Hand-over note: rear derailleur for a mountain bicycle maker

The customer builds low-to-middle-priced mountain bicycles and needs a cable-worked rear derailleur for them, 300,000 a year. Price comes first, but it must shift cleanly and survive careless owners.

**What it works with**
- Eight sprockets of 11 to 36 teeth, 4.8 mm apart, and three chainrings of 24 to 42 teeth.
- Chain of 12.7 mm pitch, 2.38 mm inside and up to 7.3 mm outside.
- An indexed lever that draws in 2.8 mm of cable a click. The cable is 1.2 mm, and its 4 mm housing ends in a 6 mm ferrule.
- A frame hanger 8 mm thick, threaded M10 x 1, with a step behind the hole for a stop. The chain runs close inside it, so nothing may come through.

**What it must do**
- Cover all eight sprockets, with an adjustable limit at each end. After cable adjustment the chain should sit within 0.5 mm of each sprocket.
- Let the fitter set the gap between chain guide and largest sprocket to about 6 mm.
- Keep the chain taut in every gear.
- Load the cable with at least 15 N, so that it returns through a dirty housing, and at most 60 N, for light shifting.
- Weigh no more than 300 g, and stand out no more than 65 mm from the hanger's outer face in the smallest gear.
- Move aside for taking the wheel out. Hexagon keys and a cross-head screwdriver must do for fitting and for changing worn wearing parts.

**What it must stand**
- 150 N on the cable against the inner limit.
- 40 N sideways from the chain in a shift.
- A 100 N knock from outboard.
- A hand forcing the chain tensioner with 5 N m.
- Rain, mud, road salt and 100,000 shifts.

# The design

**What eight sprockets and three rings ask for**

Seven steps of 4.8 mm make 33.6 mm of side travel. The largest sprocket's radius exceeds the smallest's by 25 x 12.7 / 2π = 50 mm, so the guide pulley must also drop. The chain's slack varies by (25 + 18) / 2 x 12.7 = 273 mm.

**Following the cassette, and storing 273 mm of chain**

| Choice | Taken | Rejected, and why |
|---|---|---|
| Path of the guide pulley | Parallelogram with pins at 45° to the axle: it drops as far as it moves in, 34 mm | Pins square to the axle: no drop, so the gap would change by over 30 mm |
| Pulley centres | 99 mm | 60 mm: even 170° of swing stores only about 260 mm |
| Moulded or cast body | Glass-filled nylon | Die-cast aluminium: stiffer, but about twice as heavy for the same volume, and it needs a finish |
| Cable's end | Sheave of 13 mm radius on the link | Clamp alone: the cable would kink at the clamp through the link's 61° |

The guide pulley sits 12 mm from the cage's pivot. As larger sprockets draw the cage forward by some 85°, that offset adds up to 2 x 12 x sin 42° = 16 mm of drop. Together with the slant this comes to 50 mm.

The tension pulley sits 103 mm from the pivot. At 150° its chord is 2 x 103 x sin 75° = 199 mm, and the extra wrap on both pulleys adds 2 x 22.5 x 2.62 = 118 mm. The chain doesn't pull along the chord throughout, so I keep this margin and let the cage swing 170°.

**The parallelogram and its cable**

The links are 51 mm between pins. They swing from 28° outboard to 33° inboard, which moves the knuckle 51 x (sin 28° + sin 33°) x cos 45° = 36.6 mm sideways. Swinging to both sides of centre keeps the stand-out at about 57 mm.

The sheave gives the cable a lever of about 20 mm, so seven clicks (19.6 mm) turn the link about 56°, which is what 33.6 mm takes. Its groove is tilted 9° to bring the cable level with the clamp. In the base, a groove of 12 mm radius turns the cable from its housing toward the sheave.

The outer link is nylon, because it needs two forks and two screw bosses. The inner link is folded from 2 mm steel, because it holds the clamp's thread.

**One spring across the diagonal**

The return spring runs from the outer base pin to the inner knuckle pin. That diagonal grows from 40.5 to 64.8 mm as the linkage moves in. With 1.3 mm wire, a mean diameter of 10.2 mm and 17.5 coils, the rate is 81,500 x 1.3⁴ / (8 x 10.2³ x 17.5) = 1.57 N/mm. With 12.5 N of initial tension the force runs from 17 to 55 N. Its lever on the linkage falls from 24.6 to 18.1 mm, so the spring alone loads the cable with about 22 to 50 N. In the large gears the chain's pull resists the knuckle's drop and adds to this.

The end loops have a mean radius of 3.3 mm. At 55 N they see 32 x 55 x 3.3 / (π x 1.3³) = 840 MPa before the curvature factor. Loops as large as the coils would see 1,300 MPa.

**Stops that a fitter can set**

- **Inner limit.** 150 N x 20 mm, less the spring's 1 N m, leaves 2 N m; I size for 2.5 N m. The low screw meets a ramp on the inner link with a lever of 21 mm, so it carries 120 N. One turn moves the pulley by under 1 mm.
- **Outer limit.** The high screw meets the knuckle on a lever of 15 mm about its pin, at 1.5 mm a turn.
- **Gap.** The base turns on the mounting bolt's shoulder. A screw in the base bears on a stop plate that hooks on the hanger's step. Nothing holds the base the other way, so it swings back for wheel removal.

**The cage**

The cage spring has 2 mm wire, 12.5 coils and a mean diameter of 17.2 mm, which gives 0.24 N m per radian. Wound 97° at assembly, it gives 0.4 N m on the stop and 1.1 N m at the end of the swing.

A hand's 5 N m puts 5 / 0.016 = 310 N on the stop screw, 16 mm from the pivot. The knuckle's stop lugs are therefore 5.5 mm high and buttressed.

The stud is held by a 2 mm pin in a groove 2.5 mm wide, with clearance all round so that swollen nylon doesn't pinch it. The pin can be driven out for service.

The plates stand 9.6 mm apart. Each pulley runs on a sleeve 8.6 mm long with a hub of 8.3 mm, so it floats 0.3 mm when its bolt is tight.

**Materials and processes at 300,000 a year**

| Pieces | Material | Process, and what it asks |
|---|---|---|
| Base, knuckle, outer link, fin | PA6-GF30 | Injection moulding: draft, cored lumps, slides. The slanting pin bores of base and knuckle are reamed in a jig |
| Pulleys, dust ring | Acetal | Two-plate moulds, no undercuts |
| Inner link, cage plates | Steel DC01, 2 mm | Progressive dies, then paint. Drawn collars lengthen the threads |
| Clamp washer, dust caps | Steel DC01 | Stamping, black zinc |
| Stop plate, sleeves | Sintered steel | One pressing direction. Plate hardened, sleeves filled with oil |
| Mounting, clamp and pulley bolts, stop screw | Steel 23MnB4 | Cold heading, rolled threads, hardening, zinc |
| Pivot pins, cage stud | Steel C10C | Cold heading; the stud's groove is turned. Soft enough to rivet; the outer pins are knurled and pressed in |
| Springs | Spring steel | Coiling, with a hook or tang at each end |

I buy the two limit screws (M4 x 18), the gap screw (M4 x 16), two slotted spring pins, a 12 mm circlip and a wave washer.

**Order of assembly**

1. Mounting bolt, wave washer, stop plate, clip and gap screw go on the base.
2. The outer link, return spring and inner link with its fin are pinned to the base, then the knuckle to both links.
3. Cage spring and dust ring go into the knuckle. The outer plate with its riveted stud follows with the spring slack, and the retaining pin is driven in.
4. The cage is wound past its stop and the stop screw fitted.
5. Caps, sleeves, pulleys and inner plate are bolted on.
6. Limit screws and cable clamp come last.

**Check against the brief**

| Target | Verdict |
|---|---|
| Eight sprockets, adjustable limits | Met: 36.6 mm for 33.6 mm |
| Within 0.5 mm of each sprocket | To be tested; I estimate 0.3 mm unloaded |
| Gap of about 6 mm | To be tested |
| Chain taut in every gear | To be tested; 150° planned of 170° |
| Cable force 15 to 60 N | Not shown: 22 to 50 N before the chain's pull, which I must still add; past 60 N the return spring must be softer |
| 300 g | Met: 270 g |
| 65 mm from the hanger | Met: about 57 mm |
| Hanger 8 mm thick, M10 x 1 | Met: the bolt enters 7.5 mm |
| Chain 2.38 mm inside, 7.3 mm outside | Met: teeth 2 mm thick, 9.6 mm between plates |
| Cable 1.2 mm, ferrule 6 mm | Met: hole 2 mm, socket 6.2 mm |
| Wheel removal, ordinary tools, wearing parts | Met: the base swings back; keys of 3 and 5 mm; pulleys unbolt |
| The four loads | To be tested |
| Weather, 100,000 shifts | To be tested |
| Low price | Not costed |

These weak spots stay open:

- The nylon base flexes. I estimate 0.8 to 1.4 mm at the guide pulley under 40 N, more than the indexing error itself. Deeper ribs or die-cast aluminium must stiffen it.
- The gap screw moves the gap in the largest gear by only about 3 mm. If a layout with the 36-tooth sprocket shows that this misses 6 mm, the stop plate's arm must change.
- Chain tension is only about 6 N in some gears. More coils, wound further, must raise it, in a deeper cup.
- The cage spring reaches 32 x 1,116 / (π x 2³) = 1,420 MPa on the far stop, its static limit. The added coils must lower this too.
- A cage that snaps back from the largest gear may dent its nylon stop. The lug needs a steel face, not yet in the model.
- The return spring's life depends on the coiler holding the small loops. They need a tolerance, and a fatigue sum.

design.py (build123d, millimetres) builds the pieces and their assembly, and ends with product, the parts list, where each made piece names the folder of its shop programs. Its other words: bodies: what moves as one, the first standing still; joins: how the copies of a body hold; joints: a tree, each at 0 in the pose drawn; flexible: thin and springy; stops: copies that meet at the end of a range; loops: pins that close a linkage; springs: their two ends; order: each copy with the way it comes from, and how far; show: about six seconds of the product at work; stands: false if it is held, hung or bolted down; mounted: what a wall, door or bench holds; part_of: the larger machine; yearly: how many are made in a year; spec: the ratings, loads, sizes and flows of such a product. Part 1 of 2:

FILE: design.py
"""Rear derailleur for eight sprockets, with a slanted parallelogram and a long cage."""
import math

from build123d import *


# Outlines are lists of corners (x, y) or (x, y, radius).
DRAFT, EDGE_R = 1, 0.8  # of the mouldings
SHEET, BEND_R = 2, 1  # cage plates, inner link and clamp washer
PLAY = 0.1  # on each side of a lug in its fork
RUN, SLIP = 0.05, 0.2  # off a shaft in a reamed bore, and round one in a moulded or sintered hole
BOLT_D, BOLT_PITCH, BOLT_HOLE = 5, 0.8, 5.2  # clamp and pulley bolts
COLLAR_H = 2  # drawn collars with 4 mm of thread, all that the sheet gives
KEY_PLAY = 0.06  # sockets for hexagon keys, ISO 2936

# Parallelogram: x inboard, y forward, z along the pins, from the outer base pin on the outer link's near side
SLANT = 45  # pins to the axle
LINK = 51
SPAN = Vector(24.5, -4.5)  # outer pin to inner pin
REST, STROKE = 28, 61  # the links lean outboard on the high stop, and swing so far: 36.6 mm sideways
PIN_BORE = 4
PIN_D, PIN_POINT = PIN_BORE - RUN, 0.5
KNURL_D, KNURL_L = 4.05, 5.5  # the outer pins' necks, before their knurls are raised to bite in the nylon link
PIN_HEAD = [(3.3, 0), (3.3, 0.3), (1.7, 1.4, 5), (0, 1.4)]
TAIL_D, TAIL_H = 5.6, 1  # the inner pins are riveted in the steel link
EAR_R, LUG_R = 5.3, 5.2
FLANGE_NEAR, FLANGE_FAR = -4.6, -23.4  # outsides of the inner link
LUG_NEAR, LUG_FAR = FLANGE_NEAR - SHEET - PLAY, FLANGE_FAR + SHEET + PLAY
NOSE_NEAR, NOSE_FAR, NOSE_R = -15, -29, 5.7  # the knuckle's lug in the outer link
SPRING_Z, HOOK_FAR, HOOK_NEAR = -14.5, -16.4, -12.3  # the return spring's plane and the slots for its hooks

# Outer link: its side in (x, y), everything else in (y, z)
OUTER_W, STEP, HEAD_R = 27.5, 6.8, 5.8  # width at each fork; the knuckle's fork is stepped aside
FORK_Y = LINK - 4.8
OUTER_SIDE = [(-EAR_R, 0), (-8, 9, 10), (-8, 36, 10), (-HEAD_R, 44, 10), (-HEAD_R, LINK), (HEAD_R, LINK), (5.5, 45, 6),
              (3.3, 39, 10), (1.5, 9, 8), (4.6, 2.6)]
OUTER_PLAN = [(-7, 0), (37.5, 0, 6), (45.5, -STEP, 2), (59, -STEP),
              (59, NOSE_NEAR + PLAY), (FORK_Y, NOSE_NEAR + PLAY, 0.5), (FORK_Y, NOSE_FAR - PLAY, 0.5), (59, NOSE_FAR - PLAY),
              (59, -STEP - OUTER_W), (43, -STEP - OUTER_W, 3), (34, -29, 8), (10, -OUTER_W, 20), (-7, -OUTER_W),
              (-7, LUG_FAR - PLAY), (9.5, LUG_FAR - PLAY, 1), (7.5, LUG_NEAR + PLAY, 2), (-7, LUG_NEAR + PLAY)]
CROWN = {-7: [(-6, 2), (-7.3, -8.5), (-7.3, -18.5), (-5.5, -37)],  # at each y, the outer face's edges and ridges (x, z)
         9: [(-5.5, 2), (-7.3, -8.5), (-7.3, -18.5), (0.5, -37)],
         33: [(-3, 2), (-6.5, -8.5), (-6.5, -21.5), (0.5, -37)],
         46: [(-5.8, 2), (-6.6, -14), (-6.6, -24), (-6, -37)],
         58: [(-7, 2), (-7.3, -14), (-7.3, -24), (-7, -37)]}
SCOOP_X, SCOOP = -7.6, [(8, -8.8, 1), (35, -7.5, 2), (37, -22, 2), (10.5, -19.3, 1)]
WINDOW_X, WINDOW = -4.8, [(16, -12.5, 1), (31.5, -11.3, 2), (32, -19.5, 2), (16.5, -17.6, 1)]
WEB_X, WINDOW_WALL = -3.5, 1.8
OUTER_HOLLOW = [(5.6, -3.2, 1), (31, -3.2, 1), (31, -11, 1), (40.7, -11.5, 1), (40.7, -7.8, 1), (46.5, -10.5, 1), (47, -31.5, 1),
                (43, -31.5, 1), (37.3, -28, 0.3), (43.4, -26.4, 1), (43.4, -18, 1), (32.5, -17.5, 1), (34.3, -25.8, 1),
                (5.6, -24.3, 1)]

HIGH, LOW = (36, -6.5), (38.5, FLANGE_FAR + SHEET / 2)  # (y, z)
SCREW_D, SCREW_PITCH, SCREW_POINT, PILOT_D, SEAT_D, SEAT_X = 4, 0.7, 0.45, 3.4, 7.6, -3
LIMIT_L, HIGH_TIP, LOW_TIP = 18, 10, 10.5
BOSS_R, BOSS_X = 4.1, SEAT_X + 2 * SCREW_D
HIGH_LAND, LAND_T, PAD_H, PAD_X = Vector(HIGH_TIP, HIGH[0] - LINK), 1.7, 1.8, 17  # on the knuckle
# The links slide past each other, so the low land is a ramp on the inner one: a lever of 21 mm, 0.9 mm at the pulley for each turn
LOW_LAND = Vector(LOW_TIP, LOW[0] - SCREW_D / 2 + SCREW_POINT) - SPAN.rotate(Axis.Z, STROKE - REST)
RAMP = Vector(0, 1).rotate(Axis.Z, -35)

# Inner link, about its base pin
CHANNEL_X, CHANNEL_Y = 8, (6.5, 45)  # outside of the web, and its ends
CHANNEL_WINDOW = (26, 8.6)  # a thickness clear of the bends
FOLD_X, WAIST_X = CHANNEL_X - SHEET - BEND_R, 1.7
CLAMP, LOBE_X, NOTCH_X, NOTCH_W = (-0.5, 16), -9, -6.4, 5.2  # the notch takes the washer's tab
CLAMP_LOBE = [(WAIST_X, 39.5, 8), (WAIST_X, 22.5, 3), (LOBE_X, 21.8, 1.5),
              *((x, CLAMP[1] + side * NOTCH_W / 2, 0.5) for x, side in ((LOBE_X, 1), (NOTCH_X, 1), (NOTCH_X, -1), (LOBE_X, -1))),
              (LOBE_X, 10.4, 1.5), (-0.5, 9.7, 2)]
LAND_LOBE = [(*tuple(LOW_LAND + RAMP * along)[:2], r) for along, r in ((17, 6), (-5, 1.5))] + [(-0.5, 13, 6)]
KEY, KEY_D, KEY_LUG_R = (-7.5, -3.6), 3.5, 4.5  # the spring pin that turns the fin with the link

# Cable clamp, about its bolt
WASHER_X, WASHER_Y, WASHER_TAB = NOTCH_X - CLAMP[0] + 0.1, NOTCH_W / 2 - 0.1, 5
WASHER = [(WASHER_X, -WASHER_Y), (-4.2, -WASHER_Y, 1), (-3, -5.5, 2), (7.5, -5.5, 2), (7.5, 1.5, 1), (5, 5, 1), (-2, 5.5, 4),
          (-4.2, WASHER_Y, 1), (WASHER_X, WASHER_Y)]
CABLE_D, CABLE_OFF, CABLE_ANGLE = 1.2, 3.5, 22  # the shift cable passes the bolt in a straight line from the sheave
GROOVE_R, GROOVE_DEPTH = 0.7, 0.5  # coined under the washer
CLAMP_L, CLAMP_HEAD_H, CLAMP_KEY, CLAMP_SOCKET = 7, 5.5, 5, 3.5
CLAMP_HEAD = [(4.9, 0), (4.9, 1.2), (4, CLAMP_HEAD_H, 0.7), (0, CLAMP_HEAD_H)]

# Fin, on the inner link's near flange. Its sheave takes up 2.8 mm of cable for each sprocket, as an 8-speed lever does.
FIN_H, FIN_HUB_R, FIN_R, FIN_CENTRE = 6.5, 5.8, 22.5, (-1.5, 5.5)
FIN_SEAT_D, FIN_FLOOR = 9, 3
FIN_PLAN = [(FIN_HUB_R, 0), (7.8, -9, 10), (16, -18), (0, -30), (-22, -11.5), (-5, -11.2, 6), (-FIN_HUB_R, 0)]
FIN_CROWN = [(13, FIN_H + 0.4), (FIN_R - 3, FIN_H - 0.2, 10), (FIN_R + 0.5, FIN_H - 2), (FIN_R + 0.5, 9), (13, 9)]
FIN_HORN = [(-8, -11.5), (-12, -6.5, 0.6), (-14.6, -6.6, 0.6), (-13.6, -9, 0.5), (-18.5, -10, 1), (-12.5, -14.3), (-10, -13)]
FIN_POCKET = [(-2.3, -7, 1), (5.8, -7, 1), (7, -12.3, 1), (0, -14.5, 6), (-5, -14, 1), (-2.3, -11, 2)]
HORN_T = 1.8
SHEAVE_AT, SHEAVE_R, SHEAVE_FROM = (-1.2, -7.7), 13, 220  # to the cable's centre
SHEAVE_TILT = 9  # the groove climbs from the base's guide to the level of the clamp
SHEAVE_RIM, SHEAVE_W = SHEAVE_R + 0.3, 1.9  # a plain arc, whose far rim stands up to 4 mm beyond the fin
SHEAVE = [(9, 3), (10.2, -SHEAVE_W), (SHEAVE_RIM, -SHEAVE_W), (SHEAVE_RIM, SHEAVE_W), (9, 5.3)]
SHEAVE_GROOVE = [(50, -3), (SHEAVE_R - CABLE_D / 2, -0.7, 0.6), (SHEAVE_R - CABLE_D / 2, 0.7, 0.6), (50, 3)]
SHEAVE_ROOF = [(4, -1), (10.5, -1), (9, 5.3), (4, 5.3)]

# Knuckle, about its outer pin
DOME = Vector(32, 11, NOSE_NEAR)  # centre of the spring cup's dome
BROW_AT, BROW_R = Vector(1.5, 7.3, NOSE_NEAR), 0.5  # the brow swells from here into the dome
BRIDGE = [(-2, 5.2), (0, 0), (1.8, -5.2), (20, 1.3, 3), (52, 1.3)]  # its top follows the brow
RECESS = [(-8, 6.6), (13, 7.2, 15), (28, 16), (50, 16), (50, -8), (-8, -8)]  # under the brow
EAVE_AT, EAVE = (5, 6, NOSE_FAR), [(0, -1), (0.6, 5.5, 0.4), (6.5, 6.5, 2), (24, -1)]  # the top overhangs the link's far ear
NECKS = {LUG_NEAR: [(18.6, 2.5, 10), (23, 13, 5), (30, 17), (37, 6), (30, 0, 3)], LUG_FAR: [(19, 3), (30.2, 5)]}
LAND = [(0, -2.8, 1), (5.5, -7, 1), (9.5, -3), (10.5, 9), (6.5, 5.2, 6), (0, 2, 1)]  # about the high screw's tip
NOSE_SLOT = [(-0.3, -24.3), (7, -24.3), (7, -19.7), (-0.3, -19.7)]  # in (x, z)
BRIDGE_SLOT = [(4.5, -26.3), (26.5, -26.3), (22, -21.6), (18.8, -21.6), (18.2, -16.4), (4.5, -16.4)]  # in (x, z)
BRIDGE_ROOF = [(-4, -9), (30, -9), (30, 20.8), (-4, 3)]

# Spring cup, about the dome's centre, and the cage's pivot
CUP_R, CUP_WALL, CUP_DEPTH, CUP_DRAFT = 11.2, 1.35, 25.2, 0.35
CAGE_DROP = 28.4  # dome's centre to the cage
RING_R, RING_T, RING_LIP = 12.6, 2.8, 1
CUP_ROOF, FLAT_WALL, STUD_BOSS_R = 6, 1.5, 6.1
TANG_BLOCK = [(-3, -3), (1.5, -3), (0.7, -11), (-5.7, -10)]
STUD_BORE, STUD_TOP = 7, 5
STUD_D = STUD_BORE - RUN
STUD_COLLAR_D, STUD_COLLAR_T, STUD_SPIGOT, STUD_RIVET = 10, 3.1, 6, (7.6, 0.8)
RETAINER_D, RETAINER_L, RETAINER_Z = 2, 20, 2.2  # half sunk in the stud, and driven out through the far wall
STUD_NECK, NECK_Z, NECK_W = STUD_BORE - RETAINER_D - 2 * SLIP, CAGE_DROP + RETAINER_Z, 2.5  # runs clear of the retainer
STOP_D, STOP_H, STOP_KEY, STOP_SOCKET = 6, 6.4, 3, 2.5  # the head of an M4 screw, fitted once the spring is wound
STOP_HEAD = [(STOP_D / 2, 0), (STOP_D / 2, STOP_H, 0.4), (0, STOP_H)]
STOP_COLLAR = 1.6
STOP_R, STOP_ANGLE, CAGE_SWING = 16, 290, 170  # a capacity of 45 teeth takes 150 degrees
STOP_AT = Vector(STOP_R, 0).rotate(Axis.Z, STOP_ANGLE)
STOP_LUG_Z, STOP_LUG_H, STOP_LUG_ROOT = -CAGE_DROP + RING_T + RING_LIP + 0.4, 5.5, 2.5
STOP_LUGS = [[(10, 0), (STOP_R + 1.5, 0, 0.5), (STOP_R + 1, -4, 4), (5, -11)],  # buttressed; the cage snaps back on this one
             [(10, 0), (STOP_R + 0.5, 0, 0.3), (STOP_R - 1, 3.5, 2), (5, 11)]]  # the end of its swing

# Cage, about the tension pulley
CENTRES, PIVOT, CAGE_ANGLE = 99, (11.5, 102.5), -4.5
CAGE_GAP, SINK_D = 9.6, 8.2
TAB_L = SHEET + CAGE_GAP - 0.3
GUARD_X, GUARD_Y = -36, (-10.2, -2)  # where the guard's tab starts to bend
KEEPER_X, KEEPER_Y = 18.5, (68, 76)  # the same for the tab at the guide pulley
OUTER_PLATE = [(GUARD_X, GUARD_Y[1]), (-2.7, 5.5, 12), (2, 35, 60), (9, 68, 30), (-7.5, 92, 10), (-6.3, 111, 10), (-1, 120, 7),
               (11, 121, 8), (23.5, 109, 15), (24, 74, 50), (9.8, 25, 50), (8, 3, 12), (15.8, -14.8, 5), (5.7, -24.6, 6),
               (-18, -18.8, 80), (GUARD_X, GUARD_Y[0])]
OUTER_WINDOWS = [[(-32, -6.3, 1.6), (-24, -4, 1.5), (-20.5, -12.5, 1.6)],
                 [(-20.3, -3.6, 2), (-9.3, -2.4, 2), (-3.5, -11.3, 9), (7.8, -8, 2.5), (9.3, -13.5, 3), (4, -18.6, 2), (-15.5, -14, 2)]]
INNER_PLATE = [(-38.5, -1.3, 2), (-6.5, 5.5, 10), (-3.5, 32, 60), (0, 70, 40), (-8, 96, 8), (-5, 108, 6), (9, 106, 8), (15, 80, 3),
               (KEEPER_X, KEEPER_Y[1]), (KEEPER_X, KEEPER_Y[0]), (9, 27, 50), (7, 3, 12), (14, -14.5, 5), (5, -23.5, 6),
               (-18, -18, 80), (-37.5, -8, 2)]
INNER_WINDOWS = [[(-29.5, -6, 1.6), (-21.5, -3.6, 1.5), (-18.5, -11.5, 1.6)],
                 [(-17, -3, 2), (-9, -2.4, 2), (-3.5, -11, 9), (7, -8, 2.5), (8, -13.5, 3), (3.5, -18, 2), (-12.5, -14.5, 2)]]
RIB_AT, RIB_L, RIB_W, RIB_H, RIB_ANGLE = (3, 42), 46, 2, 0.8, 83

# Pulleys: 11 teeth for a 12.7 x 2.38 chain
TEETH, ROOT_R, TIP_R, SEAT_R, TOOTH_T, TIP_T = 11, 18.6, 21, 4.5, 2, 1  # root circle of ISO 606
CONE_R, RIM_R, RIM_W = 13.7, 9.9, 6.4
HUB_R, HUB_W, WELL_R, WEB_T = 6, 8.3, 9.2, 2.8  # the wells take the caps' rims
CAP_R, CAP_T, CAP_H, CAP_BEND = 7.5, 0.5, 2.4, 1
SLEEVE_D, SLEEVE_BORE, SLEEVE_L = 8.1, 5.1, CAGE_GAP - 2 * CAP_T
PULLEY_BOLT_L, PULLEY_THREAD, PULLEY_HEAD_H, PULLEY_KEY, PULLEY_SOCKET = 15.5, 6, 0.5, 3, 2.2
PULLEY_HEAD = [(BOLT_D / 2, -1.6), (4, -0.1), (4, PULLEY_HEAD_H, 0.2), (0, PULLEY_HEAD_H)]

# Base, about the mounting bolt: x down the bicycle, y forward, z outboard of the hanger's face
BASE_PIN = Vector(36, -24, 40.5)
EYE_R, EYE_BOSS_R, EYE_BORE, EYE_BACK, PLATE_BACK, PLATE_TOP, ARM_TOP, ARM_END = 11.5, 9.5, 12, 6, 16.2, 21.2, 56, 31
PLATE_SKEW = 30  # the plate runs this far below straight back
PLATE = [(-10, -5.7), (-2.5, -19, 25), (0, -27), (16.5, -31), (16.5, -5.5, 8), (10, 5.7)]
ARM = {PLATE_BACK: [(-2, -27.3, 1), (4.5, -36.8, 5), (13, -35.5, 10), (24, -35.7, 12), (ARM_END, -34, 1), (ARM_END, -21, 1),
                    (14.5, -23, 10), (10, -21.7, 2), (7, -18.4, 1)],
       28: [(-1.8, -27.3, 1), (5, -36.4, 5), (12.5, -35.1, 10), (21, -32.8, 12), (30.7, -31.9, 1), (30.7, -21.3, 1),
            (14.5, -23.3, 10), (9.8, -22, 2), (7, -18.8, 1)],
       ARM_TOP: [(-1.1, -27.3, 1), (5.4, -35.7, 5), (12, -34.5, 10), (20.3, -30.6, 12), (30.2, -29.8, 1), (30.2, -21.8, 1),
                 (14.5, -23.8, 10), (9.5, -22.5, 2), (7, -19.5, 1)]}
KNEE_R = 12
KEEL = [(6, 2.5), (21.5, -18.3), (28.8, -25), (28.8, -30.8), (13, -32.3), (12.3, -17.6)]  # ribs that tie the eye to the lugs
KEEL_T, BRACES = 3.4, [(KEEL[1], KEEL[4]), (KEEL[3], KEEL[5])]
FLOOR_BACK, FLOOR = 12.2, [KEEL[1], (34, -25.5, 1), (34, -32.6), *KEEL[4:], (11.2, -14), (11.2, -4.5)]  # between the ribs
SHOULDER = [(-8, -1), (-6.4, -1), (-5.2, 5, 5), (2, 6.2), (2, 8), (-8, 8)]  # cut from the arm, about the socket's mouth
SOCKET_AT, SOCKET_TURN, SOCKET_TILT = (3.6, -23.8, ARM_TOP - 5.5), 44, 12
SOCKET_D, SOCKET_DEPTH, SOCKET_WALL, CABLE_HOLE = 6.2, 6.5, 1.8, 2  # for the 6 mm ferrule of a 4 mm shift housing
GUIDE_DEPTH, GUIDE_R, GUIDE_ARC = 8, 12, 40  # behind the socket, a curved groove turns the cable toward the sheave
GUIDE_AIM = Vector(47.6, -47.2, 19)
BASE_WEB = [(-5.4, -6.4), (5, -8.4, 15), (SPAN.X, SPAN.Y - LUG_R), (SPAN.X, SPAN.Y + LUG_R), (22.5, 4.3, 1), (12, -1.5, 10),
            (LUG_R, 0), (-LUG_R, 0)]  # between the lugs, in the parallelogram's frame
POCKET_Y, ROOM_WALL = -5.5, 2.6  # floor and wall of the spring's room
ARM_POCKET = [(11.7, 19.6, 1), (14, 19.6), (14, 15.4, 1), (41, 15.4), (41, 23.3), (11, 53.9, 0.8)]  # in (x, z)
ARM_HOLLOW = [(2, -27.6, 1), (6.3, -33.6, 2), (9.8, -33.4, 1), (9.6, -25, 1), (6.8, -22.6, 1)]

# Mounting bolt, gap screw and stop plate, with y along the base's plate.
MOUNT_D, MOUNT_PITCH, MOUNT_L, MOUNT_RUNOUT = 10, 1, 7.5, 1.2  # M10 x 1 derailleur hanger
SHOULDER_D, SHOULDER_L = EYE_BORE - RUN, PLATE_TOP
MOUNT_RECESS, MOUNT_KEY, MOUNT_SOCKET, MOUNT_BORE = SHOULDER_L - 0.5, 5, 12, 4.8
MOUNT_HEAD = [(r, SHOULDER_L + h) for r, h in ((SHOULDER_D / 2, 0), (7.8, 0), (7.8, 1.3), (6, 2.5), (5.5, 2.5))] + [(4.7, MOUNT_RECESS)]
CLIP_Z, CLIP_T, CLIP_GROOVE = 1.2, 1, 11.5  # DIN 471 12 x 1
WAVE_ID, WAVE_OD, WAVE_T, WAVE_H = 12.2, 18, 0.2, 1  # 1.4 high when free and 0.8 fitted: 25 N hold the eye on the bolt's head
GAP_Y, GAP_Z, GAP_TIP, GAP_L = -18, 4.2, 7, 16  # it sets the base from 7 degrees forward to 9 back
BASE_SWING = 284.4  # until the stop plate meets the screw's head; on a bicycle the frame ends it sooner
RIB_XS, RIB_T, RIB_START, GAP_BOSS_W = (-3.95, 1.85), 4.3, -6, 8.4  # together they hold the gap screw over 8 mm
STOP_T, STOP_PLATE_R, HOOK_L = 3, 9.8, 5.5
STOP_ARM = [(-0.5, -8), (-0.5, -13.3, 1), (GAP_TIP, -13.3, 1), (GAP_TIP, -20.5, 0.5), (11.5, -20.5, 2), (11.5, -8, 8), (9, 0)]
HOOK = [(-0.5, -9.9, 0.5), (-0.5, -13.3, 1), (7.7, -13.3, 0.5), (5, -8.7, 0.5)]  # on the hanger's step, 30 degrees behind down

# Return spring, wound with initial tension: 17 N on the high stop and 55 N on the low, or 22 to 50 N in the cable
RETURN_WIRE, RETURN_D, RETURN_COILS, RETURN_FREE, RETURN_INITIAL = 1.3, 11.5, 17.5, 43, 12.5
REACH = Vector(0, LINK).rotate(Axis.Z, REST)  # base to knuckle
HOOK_R = 3.3  # the last half coil winds in to a small loop at each end
HOOK_SEAT = (PIN_D + RETURN_WIRE) / 2
RETURN_L = (REACH + SPAN).length + 2 * HOOK_SEAT

# Cage spring: 0.4 N m on the stop; 1.1 N m and 1420 MPa at the end of the swing
COIL_WIRE, COIL_R, COIL_PITCH, COIL_TURNS, COIL_PRELOAD = 2, 8.6, 2.04, 12.5, 97
TANG_R, TANG_LOW, TANG_HIGH, TANG_HOLE = 2.5, 1.8, 3.8, 2.3
COIL_Z = TANG_R + TANG_LOW - SHEET  # first turn above the cage
COIL_TOP = COIL_Z + COIL_PITCH * COIL_TURNS
LOW_TANG, HIGH_TANG = (-TANG_R, COIL_R), (-TANG_R, -COIL_R)  # about the stud

# Frames inside the pieces
FLIP = Rot(180, 0, 0)
FROM_REAR = Plane.XZ.location  # for a sketch in (x, z)
ACROSS = Plane.YZ.location  # for a sketch in (y, z)
LINKAGE = Pos(BASE_PIN) * Rot(0, SLANT, 0)  # in the base
SOCKET = Pos(SOCKET_AT) * Rot(0, 0, SOCKET_TURN) * Rot(SOCKET_TILT - 90, 0, 0)  # in the base, z out of the socket
SKEWED = Rot(0, 0, PLATE_SKEW)  # the hanger's frame in the base
GAP = SKEWED * Pos(GAP_TIP, GAP_Y, GAP_Z) * Rot(0, -90, 0)  # in the base, z from the gap screw's tip to its head
CUP = Pos(DOME) * Rot(0, -SLANT, 0)  # in the knuckle, z along the stud
RETAINER = CUP * Pos(STUD_BORE / 2, RETAINER_L / 2, RETAINER_Z) * Rot(-90, 0, 0)  # in the knuckle, z out of its hole
SHEAVE_END = Pos(SHEAVE_AT) * Rot(0, 0, CABLE_ANGLE) * Pos(SHEAVE_R, 0, CABLE_D / 2)  # in the fin, y toward the clamp

ON_SHEAVE = SHEAVE_END * Rot(0, -SHEAVE_TILT, 0) * Pos(-SHEAVE_R, 0)  # in the fin, the groove's plane and centre
ON_PIVOT = Pos(PIVOT) * Rot(0, 0, -CAGE_ANGLE)  # in the cage, parallel to CUP

# Holes that are drilled or reamed: mouth, diameter, depth. Those that slant to the mould's draws have no core pins
OUTER_LUG, INNER_LUG, LUG_W = Pos(0, 0, LUG_NEAR), Pos(SPAN.X, SPAN.Y, LUG_NEAR), LUG_NEAR - LUG_FAR
BASE_HOLES = [(GAP * Pos(0, 0, 13.2), PILOT_D, 10.5), (SOCKET, SOCKET_D, SOCKET_DEPTH), (SOCKET, CABLE_HOLE, GUIDE_DEPTH + 1.5)]
REAM_LEAD = 1  # the drill goes so much deeper than the bore
BASE_BORES = [(LINKAGE * OUTER_LUG, PIN_BORE, LUG_W + REAM_LEAD), (LINKAGE * INNER_LUG, PIN_BORE, LUG_W + REAM_LEAD),
              (Pos(0, 0, PLATE_TOP), EYE_BORE, PLATE_TOP - EYE_BACK + REAM_LEAD)]
KNUCKLE_BORES = [(Pos(0, 0, NOSE_NEAR), PIN_BORE, NOSE_NEAR - NOSE_FAR + REAM_LEAD), (INNER_LUG, PIN_BORE, LUG_W + REAM_LEAD),
                 (CUP * Pos(0, 0, -CUP_DEPTH) * FLIP, STUD_BORE, CUP_DEPTH + STUD_TOP + REAM_LEAD)]
PIVOT_HOLES = [((0, 0), STUD_SPIGOT), (LOW_TANG, TANG_HOLE)]  # punched in the outer plate
GRIPS = {"Inner pin": FLANGE_NEAR - FLANGE_FAR, "Fin pin": FLANGE_NEAR - FLANGE_FAR + FIN_FLOOR}


def outline(corners, windows=()):
    """A polygon with rounded corners, less its windows."""
    with BuildSketch(mode=Mode.PRIVATE) as shape:
        with BuildLine():
            FilletPolyline([c[:2] for c in corners], radius=[c[2] if len(c) > 2 else 0 for c in corners], close=True)
        make_face()
        for window in windows:
            add(outline(window), mode=Mode.SUBTRACT)
    return shape.sketch


def turned(corners):
    """The round body with this half section in (r, z)."""
    with BuildPart(mode=Mode.PRIVATE) as body:
        with BuildSketch(Plane.XZ):
            add(outline(corners))
        revolve(axis=Axis.Z)
    return body.part


def drafted(shape, z0, z1, taper=DRAFT):
    """A prism that has this shape at z0 and draws in toward z1."""
    body = Solid.extrude(Pos(0, 0, z0) * shape.face(), (0, 0, z1 - z0))
    return body.draft(body.faces().sort_by(Axis.Z)[1:-1], Plane((0, 0, z0), z_dir=(0, 0, z1 - z0)), taper)


def disc(r):
    return Face(Wire.make_circle(r))


def slot(a, b, width):
    with BuildSketch(mode=Mode.PRIVATE) as shape:
        SlotCenterPoint((Vector(a) + Vector(b)) / 2, b, width)
    return shape.sketch


def rod(d, z0, z1):
    return Solid.make_cylinder(d / 2, z1 - z0, Plane.XY.offset(z0))


def groove(d, z0, z1):
    """What a ring groove takes from a shaft."""
    return rod(2 * d, z0, z1) - rod(d, z0, z1)


def hexagon(key, top, depth):
    """The socket for a hexagon key."""
    with BuildPart(mode=Mode.PRIVATE) as socket:
        with BuildSketch(Plane.XY.offset(top)):
            RegularPolygon((key + KEY_PLAY) / 2, 6, major_radius=False)
        extrude(amount=-depth)
    return socket.part


def fold(at, side, up, width, leg):
    """A tab that leaves the sheet's outer face at this point toward side (in x), and turns up or down."""
    outer = BEND_R + SHEET
    with BuildPart(mode=Mode.PRIVATE) as tab:
        with BuildSketch(Plane(at, x_dir=(side, 0, 0), z_dir=(0, -side * up, 0))):
            add(outline([(0, 0), (outer, 0, outer), (outer, leg), (BEND_R, leg), (BEND_R, SHEET, BEND_R), (0, SHEET)]))
        extrude(amount=width / 2, both=True)
    return tab.part


def drilled(blank, holes):
    with BuildPart() as piece:
        add(blank)
        for mouth, d, depth in holes:
            add(mouth * turned([(0, 2), (d / 2, 2), (d / 2, -depth), (0, -depth - 0.3 * d)]), mode=Mode.SUBTRACT)
    return piece.part


def arm_pocket():
    """Room under the base's arm for the outer link's far ear, open to the front; a wall stays round the cable."""
    wall = SOCKET * rod(CABLE_HOLE + 2 * SOCKET_WALL, -20, 0)
    return FROM_REAR * drafted(outline(ARM_POCKET), -EYE_R - 2.5, -BASE_PIN.Y - POCKET_Y, 0.6) - wall


def arm_hollow():
    """Cores out the arm from behind, up to the socket's wall."""
    wall = SOCKET * rod(SOCKET_D + 2 * SOCKET_WALL, -20, 5)
    return drafted(outline(ARM_HOLLOW), EYE_BACK - 1, SOCKET_AT[2] - 3.5) - wall


def socket_core():
    """As much of the socket as a pin from the front can core out; the drill takes the rest."""
    d = SOCKET_D - 0.4
    pin = Solid.extrude(Pos(0, 40) * SOCKET * disc(d / 2), (0, -50, 0))
    return pin - SOCKET * (rod(30, -20, 0) - rod(d, 0.2 - SOCKET_DEPTH, 0))


def cable_guide():
    """A round-bottomed groove in the arm's back, tangent to the socket and to the run toward the sheave."""
    start, way = (SOCKET * Pos(0, 0, -GUIDE_DEPTH)).position, -Plane(SOCKET).z_dir
    arc, r = Plane(start, way, way.cross(GUIDE_AIM - start)).location * Pos(0, GUIDE_R), CABLE_HOLE / 2
    with BuildPart(mode=Mode.PRIVATE) as guide:
        for k in range(6):
            with BuildSketch(Pos((arc * Rot(0, 0, k * GUIDE_ARC / 4) * Pos(0, -GUIDE_R)).position) * Rot(0, 0, -2) * ACROSS):
                add(outline([(-12, -r - 0.5), (r, -r, 0.9 * r), (r, r, 0.9 * r), (-12, r + 0.5)]))
        loft()
    return guide.part


def spring_room():
    """Room for the return spring between the base's lugs, and a slot through each lug, open to the front."""
    x0, x1, far, near = LUG_R - 0.4, SPAN.X - LUG_R + 0.4, LUG_FAR + ROOM_WALL, LUG_NEAR - ROOM_WALL
    room = outline([(-8, HOOK_FAR), (x0, HOOK_FAR), (x0, far), (x1, far), (x1, HOOK_FAR), (32, HOOK_FAR),
                    (32, HOOK_NEAR), (x1, HOOK_NEAR), (x1, near), (x0, near), (x0, HOOK_NEAR), (-8, HOOK_NEAR)])
    return FROM_REAR * drafted(room, -6, -POCKET_Y, 0.7)


def eye_bore():
    return drafted(disc(EYE_BORE / 2 - 0.25), EYE_BACK, PLATE_TOP, 0.5)


def base_lugs():
    """The base's two pivot lugs and the web between them, in the parallelogram's frame."""
    with BuildPart(mode=Mode.PRIVATE) as lugs:
        with BuildSketch(Plane.XY.offset(LUG_FAR)):
            add(outline(BASE_WEB))
            with Locations((0, 0), SPAN):
                Circle(LUG_R)
        extrude(amount=LUG_W)
        add(spring_room(), mode=Mode.SUBTRACT)
    return lugs.part


def base_as_moulded():
    lug = (LINKAGE * OUTER_LUG).position
    knee = lug.X + lug.Z - ARM_TOP  # where the arm's top rolls over into the lugs' near face
    rib_end = GAP_Y - GAP_BOSS_W / 2
    with BuildPart(mode=Mode.PRIVATE) as base:
        for z, corners in ARM.items():
            with BuildSketch(Plane.XY.offset(z)):
                add(outline(corners))
        loft(ruled=True)
        fillet(base.faces().sort_by(Axis.Z)[-1].edges(), EDGE_R)
        with BuildSketch(Plane.XZ):
            add(outline([(-10, ARM_TOP), (knee, ARM_TOP, KNEE_R), (knee + 30, ARM_TOP - 30), (knee + 30, ARM_TOP + 10),
                         (-10, ARM_TOP + 10)]))
        extrude(amount=50, mode=Mode.SUBTRACT)
        with BuildSketch(Pos(SOCKET_AT) * Rot(0, 0, SOCKET_TURN) * FROM_REAR * Pos(0, 0, -3)):
            add(outline(SHOULDER))
        extrude(amount=22, mode=Mode.SUBTRACT)
        with Locations(SOCKET * Pos(0, 0, 2)):  # the socket's face
            Box(16, 16, 4, mode=Mode.SUBTRACT)
        with BuildSketch(mode=Mode.PRIVATE) as plate:
            add(outline(PLATE))
            Circle(EYE_R + 0.05)
        add(drafted(plate.sketch, PLATE_BACK, PLATE_TOP))
        # Behind the plate: the eye's boss, the floor, and twin ribs that carry the gap screw
        add([drafted(disc(EYE_BOSS_R), PLATE_BACK + 1, EYE_BACK), drafted(outline(FLOOR), PLATE_BACK + 1, FLOOR_BACK)])
        for ends in [*zip(KEEL, KEEL[1:]), *BRACES]:
            add(drafted(slot(*ends, KEEL_T), PLATE_BACK + 0.5, EYE_BACK + SLIP))
        for x in RIB_XS:
            for length, z in ((RIB_START - rib_end, EYE_BACK + SLIP), (GAP_BOSS_W, 0.5)):
                add(SKEWED * Pos(x, rib_end + length / 2) * drafted(Face.make_rect(RIB_T, length), PLATE_BACK + 1, z))
        add([arm_pocket(), arm_hollow(), socket_core(), cable_guide(), eye_bore()], mode=Mode.SUBTRACT)
        add(LINKAGE * base_lugs())
    return base.part


def make_base():
    return drilled(base_as_moulded(), BASE_HOLES + BASE_BORES)


def link_hollow():
    """The outer link's open inside, round the window's collar."""
    collar = offset(outline(WINDOW), WINDOW_WALL, mode=Mode.PRIVATE)
    return ACROSS * (drafted(outline(OUTER_HOLLOW), 7, WEB_X) - drafted(collar, WEB_X - 1, -1))


def make_outer_link():
    with BuildPart() as link:
        for y, ridges in CROWN.items():
            with BuildSketch(Plane.XZ.offset(-y)):
                add(outline([*ridges, (8, -37), (8, 2)]))
        loft(ruled=True)
        with BuildSketch():
            add(outline(OUTER_SIDE))
            Circle(EAR_R)
            with Locations((0, LINK)):
                Circle(HEAD_R)
        extrude(amount=40, both=True, mode=Mode.INTERSECT)
        add(ACROSS * (drafted(outline(OUTER_PLAN), 0, -9) + drafted(outline(OUTER_PLAN), 0, 9)), mode=Mode.INTERSECT)
        near = link.faces().filter_by(lambda face: face.normal_at().Z > 0.5 and face.center().Z > -STEP - 1).edges()
        fillet([edge for edge in near if near.count(edge) == 1], EDGE_R)  # the near side's rim; the other edges are sharp
        add([ACROSS * Pos(at) * drafted(disc(BOSS_R), -1, BOSS_X) for at in (HIGH, LOW)])
        for x, corners in ((SCOOP_X, SCOOP), (WINDOW_X, WINDOW)):
            with BuildSketch(Plane.YZ.offset(x)):
                add(outline(corners))
        loft(mode=Mode.SUBTRACT)
        add([link_hollow(), ACROSS * drafted(outline(WINDOW), WINDOW_X - 0.2, 0)], mode=Mode.SUBTRACT)
        with Locations(*(ACROSS * Pos(*at, -9) * FLIP for at in (HIGH, LOW))):
            CounterBoreHole(PILOT_D / 2, SEAT_D / 2, 9 + SEAT_X)
        with Locations((0, 0), (0, LINK)):
            Hole(PIN_BORE / 2)
    return link.part


def key_lug():
    return slot((0, 0), KEY, 2 * KEY_LUG_R)


def flange(near):
    """One flange of the inner link, up to its bend. The near one carries clamp and fin, the far one the low screw's land."""
    with BuildSketch(mode=Mode.PRIVATE) as side:
        add(outline([(FOLD_X, 0), (FOLD_X, LINK), (-4, LINK - 3.4), *(CLAMP_LOBE if near else LAND_LOBE), (-1.5, 4)]))
        with Locations((0, 0), (0, LINK)):
            Circle(EAR_R)
        if near:
            add(key_lug())
    return side.sketch


def make_inner_link():
    (y0, y1), near, far = CHANNEL_Y, FLANGE_NEAR - SHEET, FLANGE_FAR + SHEET
    inside, outside_r = CHANNEL_X - SHEET, SHEET + BEND_R
    with BuildPart() as link:
        with BuildSketch(Plane.XZ.offset(-y1)):
            add(outline([(FOLD_X - 1, FLANGE_NEAR), (CHANNEL_X, FLANGE_NEAR, outside_r), (CHANNEL_X, FLANGE_FAR, outside_r),
                         (FOLD_X - 1, FLANGE_FAR), (FOLD_X - 1, far), (inside, far, BEND_R), (inside, near, BEND_R), (FOLD_X - 1, near)]))
        extrude(amount=y1 - y0)
        with BuildSketch(Plane.YZ.offset(inside)):
            with Locations(((y0 + y1) / 2, (near + far) / 2)):
                RectangleRounded(*CHANNEL_WINDOW, 2)
        extrude(amount=SHEET, mode=Mode.SUBTRACT)
        for z, is_near in ((near, True), (FLANGE_FAR, False)):
            with BuildSketch(Plane.XY.offset(z)):
                add(flange(is_near))
            extrude(amount=SHEET)
        add(Pos(CLAMP) * rod(BOLT_D + SHEET, near - COLLAR_H, near))
        with Locations((0, 0), (0, LINK)):
            Hole(PIN_BORE / 2, depth=-FLANGE_FAR)
        for at, d in ((KEY, KEY_D), (CLAMP, BOLT_D)):
            with Locations((*at, FLANGE_NEAR)):
                Hole(d / 2, depth=SHEET + COLLAR_H)
    return link.part


def sheave(corners):
    """A section in (r, z), turned through the arc on which the cable lies."""
    with BuildPart(mode=Mode.PRIVATE) as segment:
        with BuildSketch(Plane.XZ):
            add(outline(corners))
        revolve(axis=-Axis.Z, revolution_arc=360 + CABLE_ANGLE - SHEAVE_FROM)
    return ON_SHEAVE * segment.part


def fin_pocket():
    return drafted(outline(FIN_POCKET), -1, FIN_FLOOR)


def make_fin():
    with BuildPart() as fin:
        with BuildSketch(mode=Mode.PRIVATE) as plan:
            add(outline(FIN_PLAN))
            with Locations(FIN_CENTRE):
                Circle(FIN_R, mode=Mode.INTERSECT)
            Circle(FIN_HUB_R)
            fillet(plan.vertices().sort_by(Axis.X)[-1], 2)
            fillet(plan.vertices().sort_by(Axis.X)[0], 0.5)
        add(drafted(plan.sketch, 0, FIN_H))
        add(Pos(FIN_CENTRE) * turned(FIN_CROWN), mode=Mode.SUBTRACT)
        extrude(outline(FIN_HORN), amount=HORN_T, dir=(0, 0, 1))  # covers the cable's way in
        extrude(key_lug(), amount=SHEET)
        add([split(sheave(SHEAVE_ROOF), Plane.XY, mode=Mode.PRIVATE), sheave(SHEAVE)])
        add([fin_pocket(), sheave(SHEAVE_GROOVE)], mode=Mode.SUBTRACT)
        with Locations((0, 0, FIN_H)):
            CounterBoreHole(PIN_BORE / 2, FIN_SEAT_D / 2, FIN_H - FIN_FLOOR)
        with Locations(KEY):
            Hole(KEY_D / 2)
    return fin.part


def cup():
    """The domed spring cup, with a band that carries a lug at each end of the cage's swing."""
    clear = math.degrees(math.asin(STOP_D / 2 / STOP_R))
    with BuildPart(mode=Mode.PRIVATE) as body:
        with BuildSketch(Plane.YZ):
            with BuildLine():
                Polyline((0, CUP_R), (0, -CUP_DEPTH), (CUP_R, -CUP_DEPTH), (CUP_R + CUP_DRAFT, STOP_LUG_Z + STOP_LUG_H), (CUP_R, 0))
                CenterArc((0, 0), CUP_R, 0, 90)
            make_face()
        revolve(axis=Axis.Z)
        with BuildSketch(mode=Mode.PRIVATE) as band:
            Circle(RING_R)
            for angle, lug in zip((STOP_ANGLE - clear, STOP_ANGLE + CAGE_SWING + clear), STOP_LUGS):
                add(Rot(0, 0, angle) * outline(lug))
            fillet(band.vertices().filter_by(lambda v: abs(Vector(v).length - RING_R) < 0.01 and abs(v.Y) > 1), STOP_LUG_ROOT)
        add(drafted(band.sketch, STOP_LUG_Z + STOP_LUG_H, STOP_LUG_Z, DRAFT / 2))
    return CUP * body.part


def cup_room():
    """Inside of the cup: the spring's room round the stud's boss, the tang's hole and a core for the stud's bore."""
    r, bore, tang, below = CUP_R - CUP_WALL, STUD_BORE / 2, TANG_HOLE / 2, -CUP_DEPTH - 5
    with BuildPart(mode=Mode.PRIVATE) as room:
        add(turned([(STUD_BOSS_R, below), (r + 0.35, below), (r, 1.8, 3), (STUD_BOSS_R + 1.5, CUP_ROOF), (STUD_BOSS_R + 0.4, CUP_ROOF)]))
        split(bisect_by=Plane(CUP.inverse()).offset(LUG_NEAR - FLAT_WALL), keep=Keep.BOTTOM)
        funnel = Pos(HIGH_TANG) * turned([(0, 1.5), (tang + 1, 1.5), (tang - 0.2, 3), (0, 3)])
        add(drafted(outline(TANG_BLOCK), 9, 1.8) - funnel, mode=Mode.SUBTRACT)
        add(Pos(HIGH_TANG) * turned([(0, below), (tang + 0.35, below), (tang, 3), (tang, 10), (0, 10)]))  # a flute leads the tang in
        add(turned([(0, below), (bore - 0.05, below), (bore - 0.4, 7), (0.5, 9.7), (0, 9.7)]))
    return CUP * room.part

def rear_slots():
    """Core out the knuckle's nose, bridge and neck, and make room for the return spring's hook."""
    middle, width = (HOOK_NEAR + HOOK_FAR) / 2, HOOK_NEAR - HOOK_FAR
    with BuildPart(mode=Mode.PRIVATE) as slots:
        add([FROM_REAR * drafted(outline(NOSE_SLOT), 8, -3), FROM_REAR * drafted(outline(BRIDGE_SLOT), 8, -20)])
        add(drafted(outline(BRIDGE_ROOF), NOSE_FAR - 1, NOSE_NEAR + 5), mode=Mode.INTERSECT)
        add(FROM_REAR * Pos(SPAN.X + 1.5, middle) * drafted(Face.make_rect(3 * LUG_R, width), 10, 0.3, 0.7))
        add(FROM_REAR * Pos(SPAN.X - 2.2, middle) * drafted(Face.make_rect(3.4, width - 0.4), 1, -4))
    return slots.part


def knuckle_as_moulded():
    brow, length = Plane(BROW_AT, x_dir=DOME - BROW_AT, z_dir=(0, 0, 1)), (DOME - BROW_AT).length
    flare = math.degrees(math.asin((CUP_R - 0.1 - BROW_R) / length))
    tip, root = (Vector(x, 0) + Vector(0, r).rotate(Axis.Z, flare) for x, r in ((0, BROW_R), (length, CUP_R - 0.1)))
    with BuildPart(mode=Mode.PRIVATE) as knuckle:
        with BuildSketch(brow):
            add(outline([(tip.X, 0), (tip.X, tip.Y), (root.X, root.Y), (root.X, 0)]))
        revolve(axis=Axis(BROW_AT, brow.x_dir), revolution_arc=180)
        with BuildSketch(Plane.XY.offset(NOSE_NEAR)):
            add(outline(RECESS))
        extrude(amount=20, dir=(-1, 0.05, 1), mode=Mode.SUBTRACT)
        with BuildSketch(mode=Mode.PRIVATE) as bridge:
            add(outline(BRIDGE + [(p.X, p.Y) for p in map(brow.from_local_coords, (2 * root - tip, tip))]))
            Circle(NOSE_R)
        eave = Pos(EAVE_AT) * Rot(0, 0, 18) * Rot(-69, 0, 0) * drafted(outline(EAVE), 0, 8)
        add([drafted(bridge.sketch, NOSE_NEAR, NOSE_FAR, 2 * DRAFT), drafted(bridge.sketch, NOSE_NEAR, NOSE_FAR - 6, 2 * DRAFT) & eave])
        for side in (Pos(-2.5, 0) * Rot(0, 90, 0), Rot(0, 0, 12) * Pos(0, CUP_R - 0.15) * Rot(DRAFT - 90, 0, 0)):
            split(bisect_by=Plane(CUP * side), keep=Keep.BOTTOM)  # the bridge runs out into the cup
        for z, neck in NECKS.items():
            with BuildSketch(mode=Mode.PRIVATE) as lug:
                add(outline([(SPAN.X + LUG_R, SPAN.Y), (SPAN.X - LUG_R, SPAN.Y), *neck]))
                with Locations(SPAN):
                    Circle(LUG_R)
            add(drafted(lug.sketch, NOSE_NEAR, z))
        with BuildSketch(Rot(0, 0, REST) * Pos(HIGH_LAND.X, HIGH_LAND.Y, LUG_NEAR - LAND_T)):
            add(outline(LAND))
        extrude(amount=LAND_T + PAD_H)
        add(cup())
        with BuildSketch(Plane.XZ):  # flat under the inner link; beside it the land stands higher, to take the screw's whole tip
            add(outline([(PAD_X - 1, LUG_NEAR + PAD_H + 1), (PAD_X + PAD_H, LUG_NEAR), (60, LUG_NEAR), (60, 5), (PAD_X - 1, 5)]))
        extrude(amount=30, both=True, mode=Mode.SUBTRACT)
        add([cup_room(), rear_slots(), RETAINER * rod(RETAINER_D, -RETAINER_L - 2, 2)], mode=Mode.SUBTRACT)
    return knuckle.part


def make_knuckle():
    return drilled(knuckle_as_moulded(), KNUCKLE_BORES)


def rivet_end(d, z, head_d, head_h, riveted):
    """Half section of an end that stands out below z: spread to a head, or with the same metal still straight and pointed."""
    if riveted:
        return [(0, z - head_h), (head_d / 2, z - head_h, head_h / 2), (head_d / 2, z), (d / 2, z)]
    return pointed(d, z - head_h * (head_d / d) ** 2)


def pointed(d, z):
    return [(0, z), (d / 2 - PIN_POINT, z), (d / 2, z + 1.5 * PIN_POINT)]


def pin_section(name, riveted=True):
    return [*rivet_end(PIN_D, -GRIPS[name], TAIL_D, TAIL_H, riveted), (PIN_D / 2, 0), *PIN_HEAD]


def outer_pin_section():
    return [*pointed(PIN_D, -OUTER_W), (PIN_D / 2, -KNURL_L - 0.3), (KNURL_D / 2, -KNURL_L), (KNURL_D / 2, 0), *PIN_HEAD]


def make_outer_pin():
    return turned(outer_pin_section())


def make_inner_pin():
    return turned(pin_section("Inner pin"))


def make_fin_pin():
    return turned(pin_section("Fin pin"))


def stud_section(riveted=True):
    r, collar, top = STUD_D / 2, STUD_COLLAR_D / 2, CAGE_DROP + STUD_TOP
    return [*rivet_end(STUD_SPIGOT, -SHEET, *STUD_RIVET, riveted), (STUD_SPIGOT / 2, 0), (collar, 0), (collar, STUD_COLLAR_T),
            (r, STUD_COLLAR_T), (r, top, 0.4), (0, top)]


def make_cage_stud(riveted=True):
    with BuildPart() as stud:
        add(turned(stud_section(riveted)))
        add(groove(STUD_NECK, NECK_Z - NECK_W / 2, NECK_Z + NECK_W / 2), mode=Mode.SUBTRACT)
    return stud.part


def make_stop_pin():
    length = SHEET + STOP_COLLAR
    with BuildPart() as pin:
        add(turned([(0, -length), *threaded_end(SCREW_D, SCREW_PITCH, length, SCREW_PITCH), *STOP_HEAD]))
        add(hexagon(STOP_KEY, STOP_H, STOP_SOCKET), mode=Mode.SUBTRACT)
    return pin.part


def cable_groove():
    return Rot(0, 0, CABLE_ANGLE) * Pos(CABLE_OFF, 0, GROOVE_DEPTH - GROOVE_R) * FROM_REAR * rod(2 * GROOVE_R, -20, 20)


def make_clamp_washer():
    with BuildPart() as washer:
        with BuildSketch():
            add(outline(WASHER))
        extrude(amount=SHEET)
        add(fold((WASHER_X, 0, SHEET), -1, -1, 2 * WASHER_Y, WASHER_TAB))
        Hole(BOLT_HOLE / 2)
        add(cable_groove(), mode=Mode.SUBTRACT)
    return washer.part


def thread_blank(d, pitch):
    """The radius on which a thread is rolled."""
    return (d - 0.65 * pitch) / 2


def threaded_end(d, pitch, length, runout):
    """Half section of a shank with a rolled thread, up to its shoulder."""
    return [(d / 2, -length), (d / 2, -runout), (thread_blank(d, pitch), -runout), (thread_blank(d, pitch), 0)]


def make_clamp_bolt():
    with BuildPart() as bolt:
        add(turned([(0, -CLAMP_L), *threaded_end(BOLT_D, BOLT_PITCH, CLAMP_L, 1), *CLAMP_HEAD]))
        add(hexagon(CLAMP_KEY, CLAMP_HEAD_H, CLAMP_SOCKET), mode=Mode.SUBTRACT)
    return bolt.part


def make_pulley_bolt():
    with BuildPart() as bolt:
        add(turned([(0, -PULLEY_BOLT_L), (BOLT_D / 2, -PULLEY_BOLT_L), *PULLEY_HEAD]))
        add(hexagon(PULLEY_KEY, PULLEY_HEAD_H, PULLEY_SOCKET), mode=Mode.SUBTRACT)
    return bolt.part


def make_mounting_bolt():
    bore = MOUNT_BORE / 2
    with BuildPart() as bolt:
        add(turned([(bore, -MOUNT_L), *threaded_end(MOUNT_D, MOUNT_PITCH, MOUNT_L, MOUNT_RUNOUT), (SHOULDER_D / 2, 0), *MOUNT_HEAD,
                    (bore, MOUNT_RECESS)]))
        add([hexagon(MOUNT_KEY, MOUNT_RECESS, MOUNT_SOCKET), groove(CLIP_GROOVE, CLIP_Z, CLIP_Z + CLIP_T + 0.1)], mode=Mode.SUBTRACT)
    return bolt.part


def make_outer_plate():
    with BuildPart() as plate:
        with BuildSketch():
            add(outline(OUTER_PLATE, OUTER_WINDOWS))
        extrude(amount=-SHEET)
        add(fold((GUARD_X, sum(GUARD_Y) / 2, 0), -1, -1, GUARD_Y[1] - GUARD_Y[0], TAB_L))
        CounterSinkHole(BOLT_HOLE / 2, SINK_D / 2, counter_sink_angle=90)
        for at, d, height in ((Pos(0, CENTRES), BOLT_D, COLLAR_H), (ON_PIVOT * Pos(STOP_AT), SCREW_D, STOP_COLLAR)):
            add(at * rod(d + SHEET, 0, height))
            with Locations(at):
                Hole(d / 2)
        for at, d in PIVOT_HOLES:
            with Locations(ON_PIVOT * Pos(at)):
                Hole(d / 2)
    return plate.part


def make_inner_plate():
    with BuildPart() as plate:
        with BuildSketch():
            add(outline(INNER_PLATE, INNER_WINDOWS))
        extrude(amount=SHEET)
        add(fold((KEEPER_X, sum(KEEPER_Y) / 2, 0), 1, 1, KEEPER_Y[1] - KEEPER_Y[0], TAB_L))
        with BuildSketch(Pos(RIB_AT), mode=Mode.PRIVATE) as rib:
            SlotOverall(RIB_L + 2 * RIB_H, RIB_W + 2 * RIB_H, rotation=RIB_ANGLE)
        add(drafted(rib.sketch, 0, -RIB_H, 45))
        add(drafted(rib.sketch, SHEET, SHEET - RIB_H, 45), mode=Mode.SUBTRACT)
        add(rod(BOLT_D + SHEET, -COLLAR_H, 0))
        Hole(BOLT_D / 2)
        with Locations(Pos(0, CENTRES) * FLIP):
            CounterSinkHole(BOLT_HOLE / 2, SINK_D / 2, counter_sink_angle=90)
    return plate.part


def make_pulley():
    half = [(TIP_R, TIP_T / 2), (TIP_R - 2, TOOTH_T / 2), (CONE_R, TOOTH_T / 2), (RIM_R, RIM_W / 2), (WELL_R, RIM_W / 2),
            (WELL_R - 0.1, WEB_T / 2, 0.5), (HUB_R + 0.1, WEB_T / 2, 0.3), (HUB_R, HUB_W / 2, 0.5), (0, HUB_W / 2)]
    with BuildPart() as pulley:
        add(turned(half + [(r, -z, *radius) for r, z, *radius in reversed(half)]))
        with PolarLocations(ROOT_R + SEAT_R, TEETH, start_angle=180 / TEETH):
            Cylinder(SEAT_R, RIM_W, mode=Mode.SUBTRACT)
        Hole((SLEEVE_D + SLIP) / 2)
    return pulley.part


def make_sleeve():
    with BuildPart() as sleeve:
        Cylinder(SLEEVE_D / 2, SLEEVE_L)
        Hole(SLEEVE_BORE / 2)
    return sleeve.part


def make_dust_cap():
    inside = CAP_R - CAP_T
    with BuildPart() as cap:
        add(turned([(0, 0), (CAP_R, 0, CAP_BEND + CAP_T), (CAP_R, CAP_H), (inside, CAP_H), (inside, CAP_T, CAP_BEND), (0, CAP_T)]))
        Hole(BOLT_HOLE / 2)
    return cap.part


def make_dust_ring():
    bore, lip, top = CUP_R - CUP_WALL + 0.3, CUP_R + CUP_DRAFT, RING_T + RING_LIP
    with BuildPart() as ring:
        add(turned([(bore, 0), (RING_R, 0), (RING_R, top, 0.3), (lip, top), (lip, RING_T), (bore, RING_T)]))
        with Locations(ON_PIVOT.inverse() * Pos(0, CENTRES)):  # keys it on the plate's collar
            Hole((BOLT_D + SHEET + 0.3) / 2, depth=COLLAR_H + 0.1)
    return ring.part


def stop_plate_plan():
    with BuildSketch(mode=Mode.PRIVATE) as plan:
        add(outline(STOP_ARM))
        Circle(STOP_PLATE_R)
    return plan.sketch


def make_stop_plate():
    with BuildPart() as plate:
        extrude(stop_plate_plan(), amount=STOP_T, dir=(0, 0, 1))
        extrude(outline(HOOK), amount=HOOK_L, dir=(0, 0, -1))
        Hole((EYE_BORE + SLIP) / 2)
    return plate.part


def make_return_spring():
    r = (RETURN_D - RETURN_WIRE) / 2
    end = 2 * r + 0.3
    with BuildPart() as spring:
        with BuildLine(Plane.XZ):
            Line((HOOK_R, end), (HOOK_R, HOOK_R))
            CenterArc((0, HOOK_R), HOOK_R, 0, -250)
        with BuildSketch(Plane.XY.offset(end)):
            with Locations((HOOK_R, 0)):
                Circle(RETURN_WIRE / 2 - 0.02)
        sweep()
        with BuildSketch(Plane.XZ):  # the last half coil; the bend from it into the hook is sharp
            with Locations((HOOK_R, end)):
                Circle(RETURN_WIRE / 2 - 0.05)
        revolve(axis=Axis(((HOOK_R - r) / 2, 0, 0), (0, 0, 1)), revolution_arc=180)
        split(bisect_by=Plane.XY.offset(-0.22))  # the hooks end at the fitted length
        add(Pos(0, 0, RETURN_L) * FLIP * spring.part)
        with BuildSketch(Plane.XY.offset(RETURN_L / 2)):  # the coils
            Circle(RETURN_D / 2)
            Circle(RETURN_D / 2 - RETURN_WIRE, mode=Mode.SUBTRACT)
        extrude(amount=RETURN_L / 2 - 2 * r + 0.4, both=True)
    return spring.part


def make_cage_spring():
    wire = COIL_WIRE / 2
    inner, outer, low, high = COIL_R - wire, COIL_R + wire, COIL_Z - wire, COIL_TOP + wire
    with BuildPart() as spring:
        for tang, z, up, length in ((LOW_TANG, COIL_Z, -1, TANG_LOW), (HIGH_TANG, COIL_TOP, 1, TANG_HIGH)):
            with BuildLine(Plane((0, tang[1], z), x_dir=(-1, 0, 0), z_dir=(0, up, 0))):
                JernArc((0, 0), (1, 0), TANG_R, 90)
                Line((TANG_R, TANG_R), (TANG_R, TANG_R + length))
            with BuildSketch(Plane.XY.offset(z + up * (TANG_R + length))):
                with Locations(tang):
                    Circle(wire - 0.02)
            sweep()
        add(turned([(inner, low), (outer, low), (outer, high, wire), (inner, high)]))  # the coils
        with Locations(ON_PIVOT.inverse() * Pos(0, CENTRES)):  # here the first turn has risen over the plate's collar
            Hole(BOLT_D / 2 + SHEET, depth=COLLAR_H + 0.1)
    return spring.part


def make_screw(length):
    """Pan head screw with a cross recess, JIS B 1111 M4."""
    r = SCREW_D / 2
    with BuildPart() as screw:
        add(turned([(0, -length), (r - SCREW_POINT, -length), (r, SCREW_POINT - length), (r, 0),
                    (3.5, 0), (3.5, 2.3, 1.5), (1.5, 2.6), (0, 2.6)]))
        for plane in (Plane.XZ, Plane.YZ):
            with BuildSketch(plane):
                add(outline([(-2.3, 2.7), (-0.7, 0.3), (0.7, 0.3), (2.3, 2.7)]))
            extrude(amount=0.45, both=True, mode=Mode.SUBTRACT)
    return screw.part


def make_spring_pin(d, length):
    """Slotted spring pin, ISO 8752."""
    with BuildPart() as pin:
        add(turned([(0.3 * d, 0), (0.45 * d, 0), (d / 2, -0.4), (d / 2, 0.4 - length), (0.45 * d, -length), (0.3 * d, -length)]))
        with Locations((d / 2, 0, -length / 2)):
            Box(d, 0.3, length, mode=Mode.SUBTRACT)
    return pin.part


def make_wave_washer():
    wave, turns = (WAVE_H - WAVE_T) / 2, [math.radians(a) for a in range(0, 360, 10)]
    rims = [Edge.make_spline([(d / 2 * math.cos(a), d / 2 * math.sin(a), wave + wave * math.cos(3 * a)) for a in turns], periodic=True)
            for d in (WAVE_ID, WAVE_OD)]
    with BuildPart() as washer:
        extrude(Face.make_surface_from_curves(*rims), amount=WAVE_T, dir=(0, 0, 1))
    return washer.part
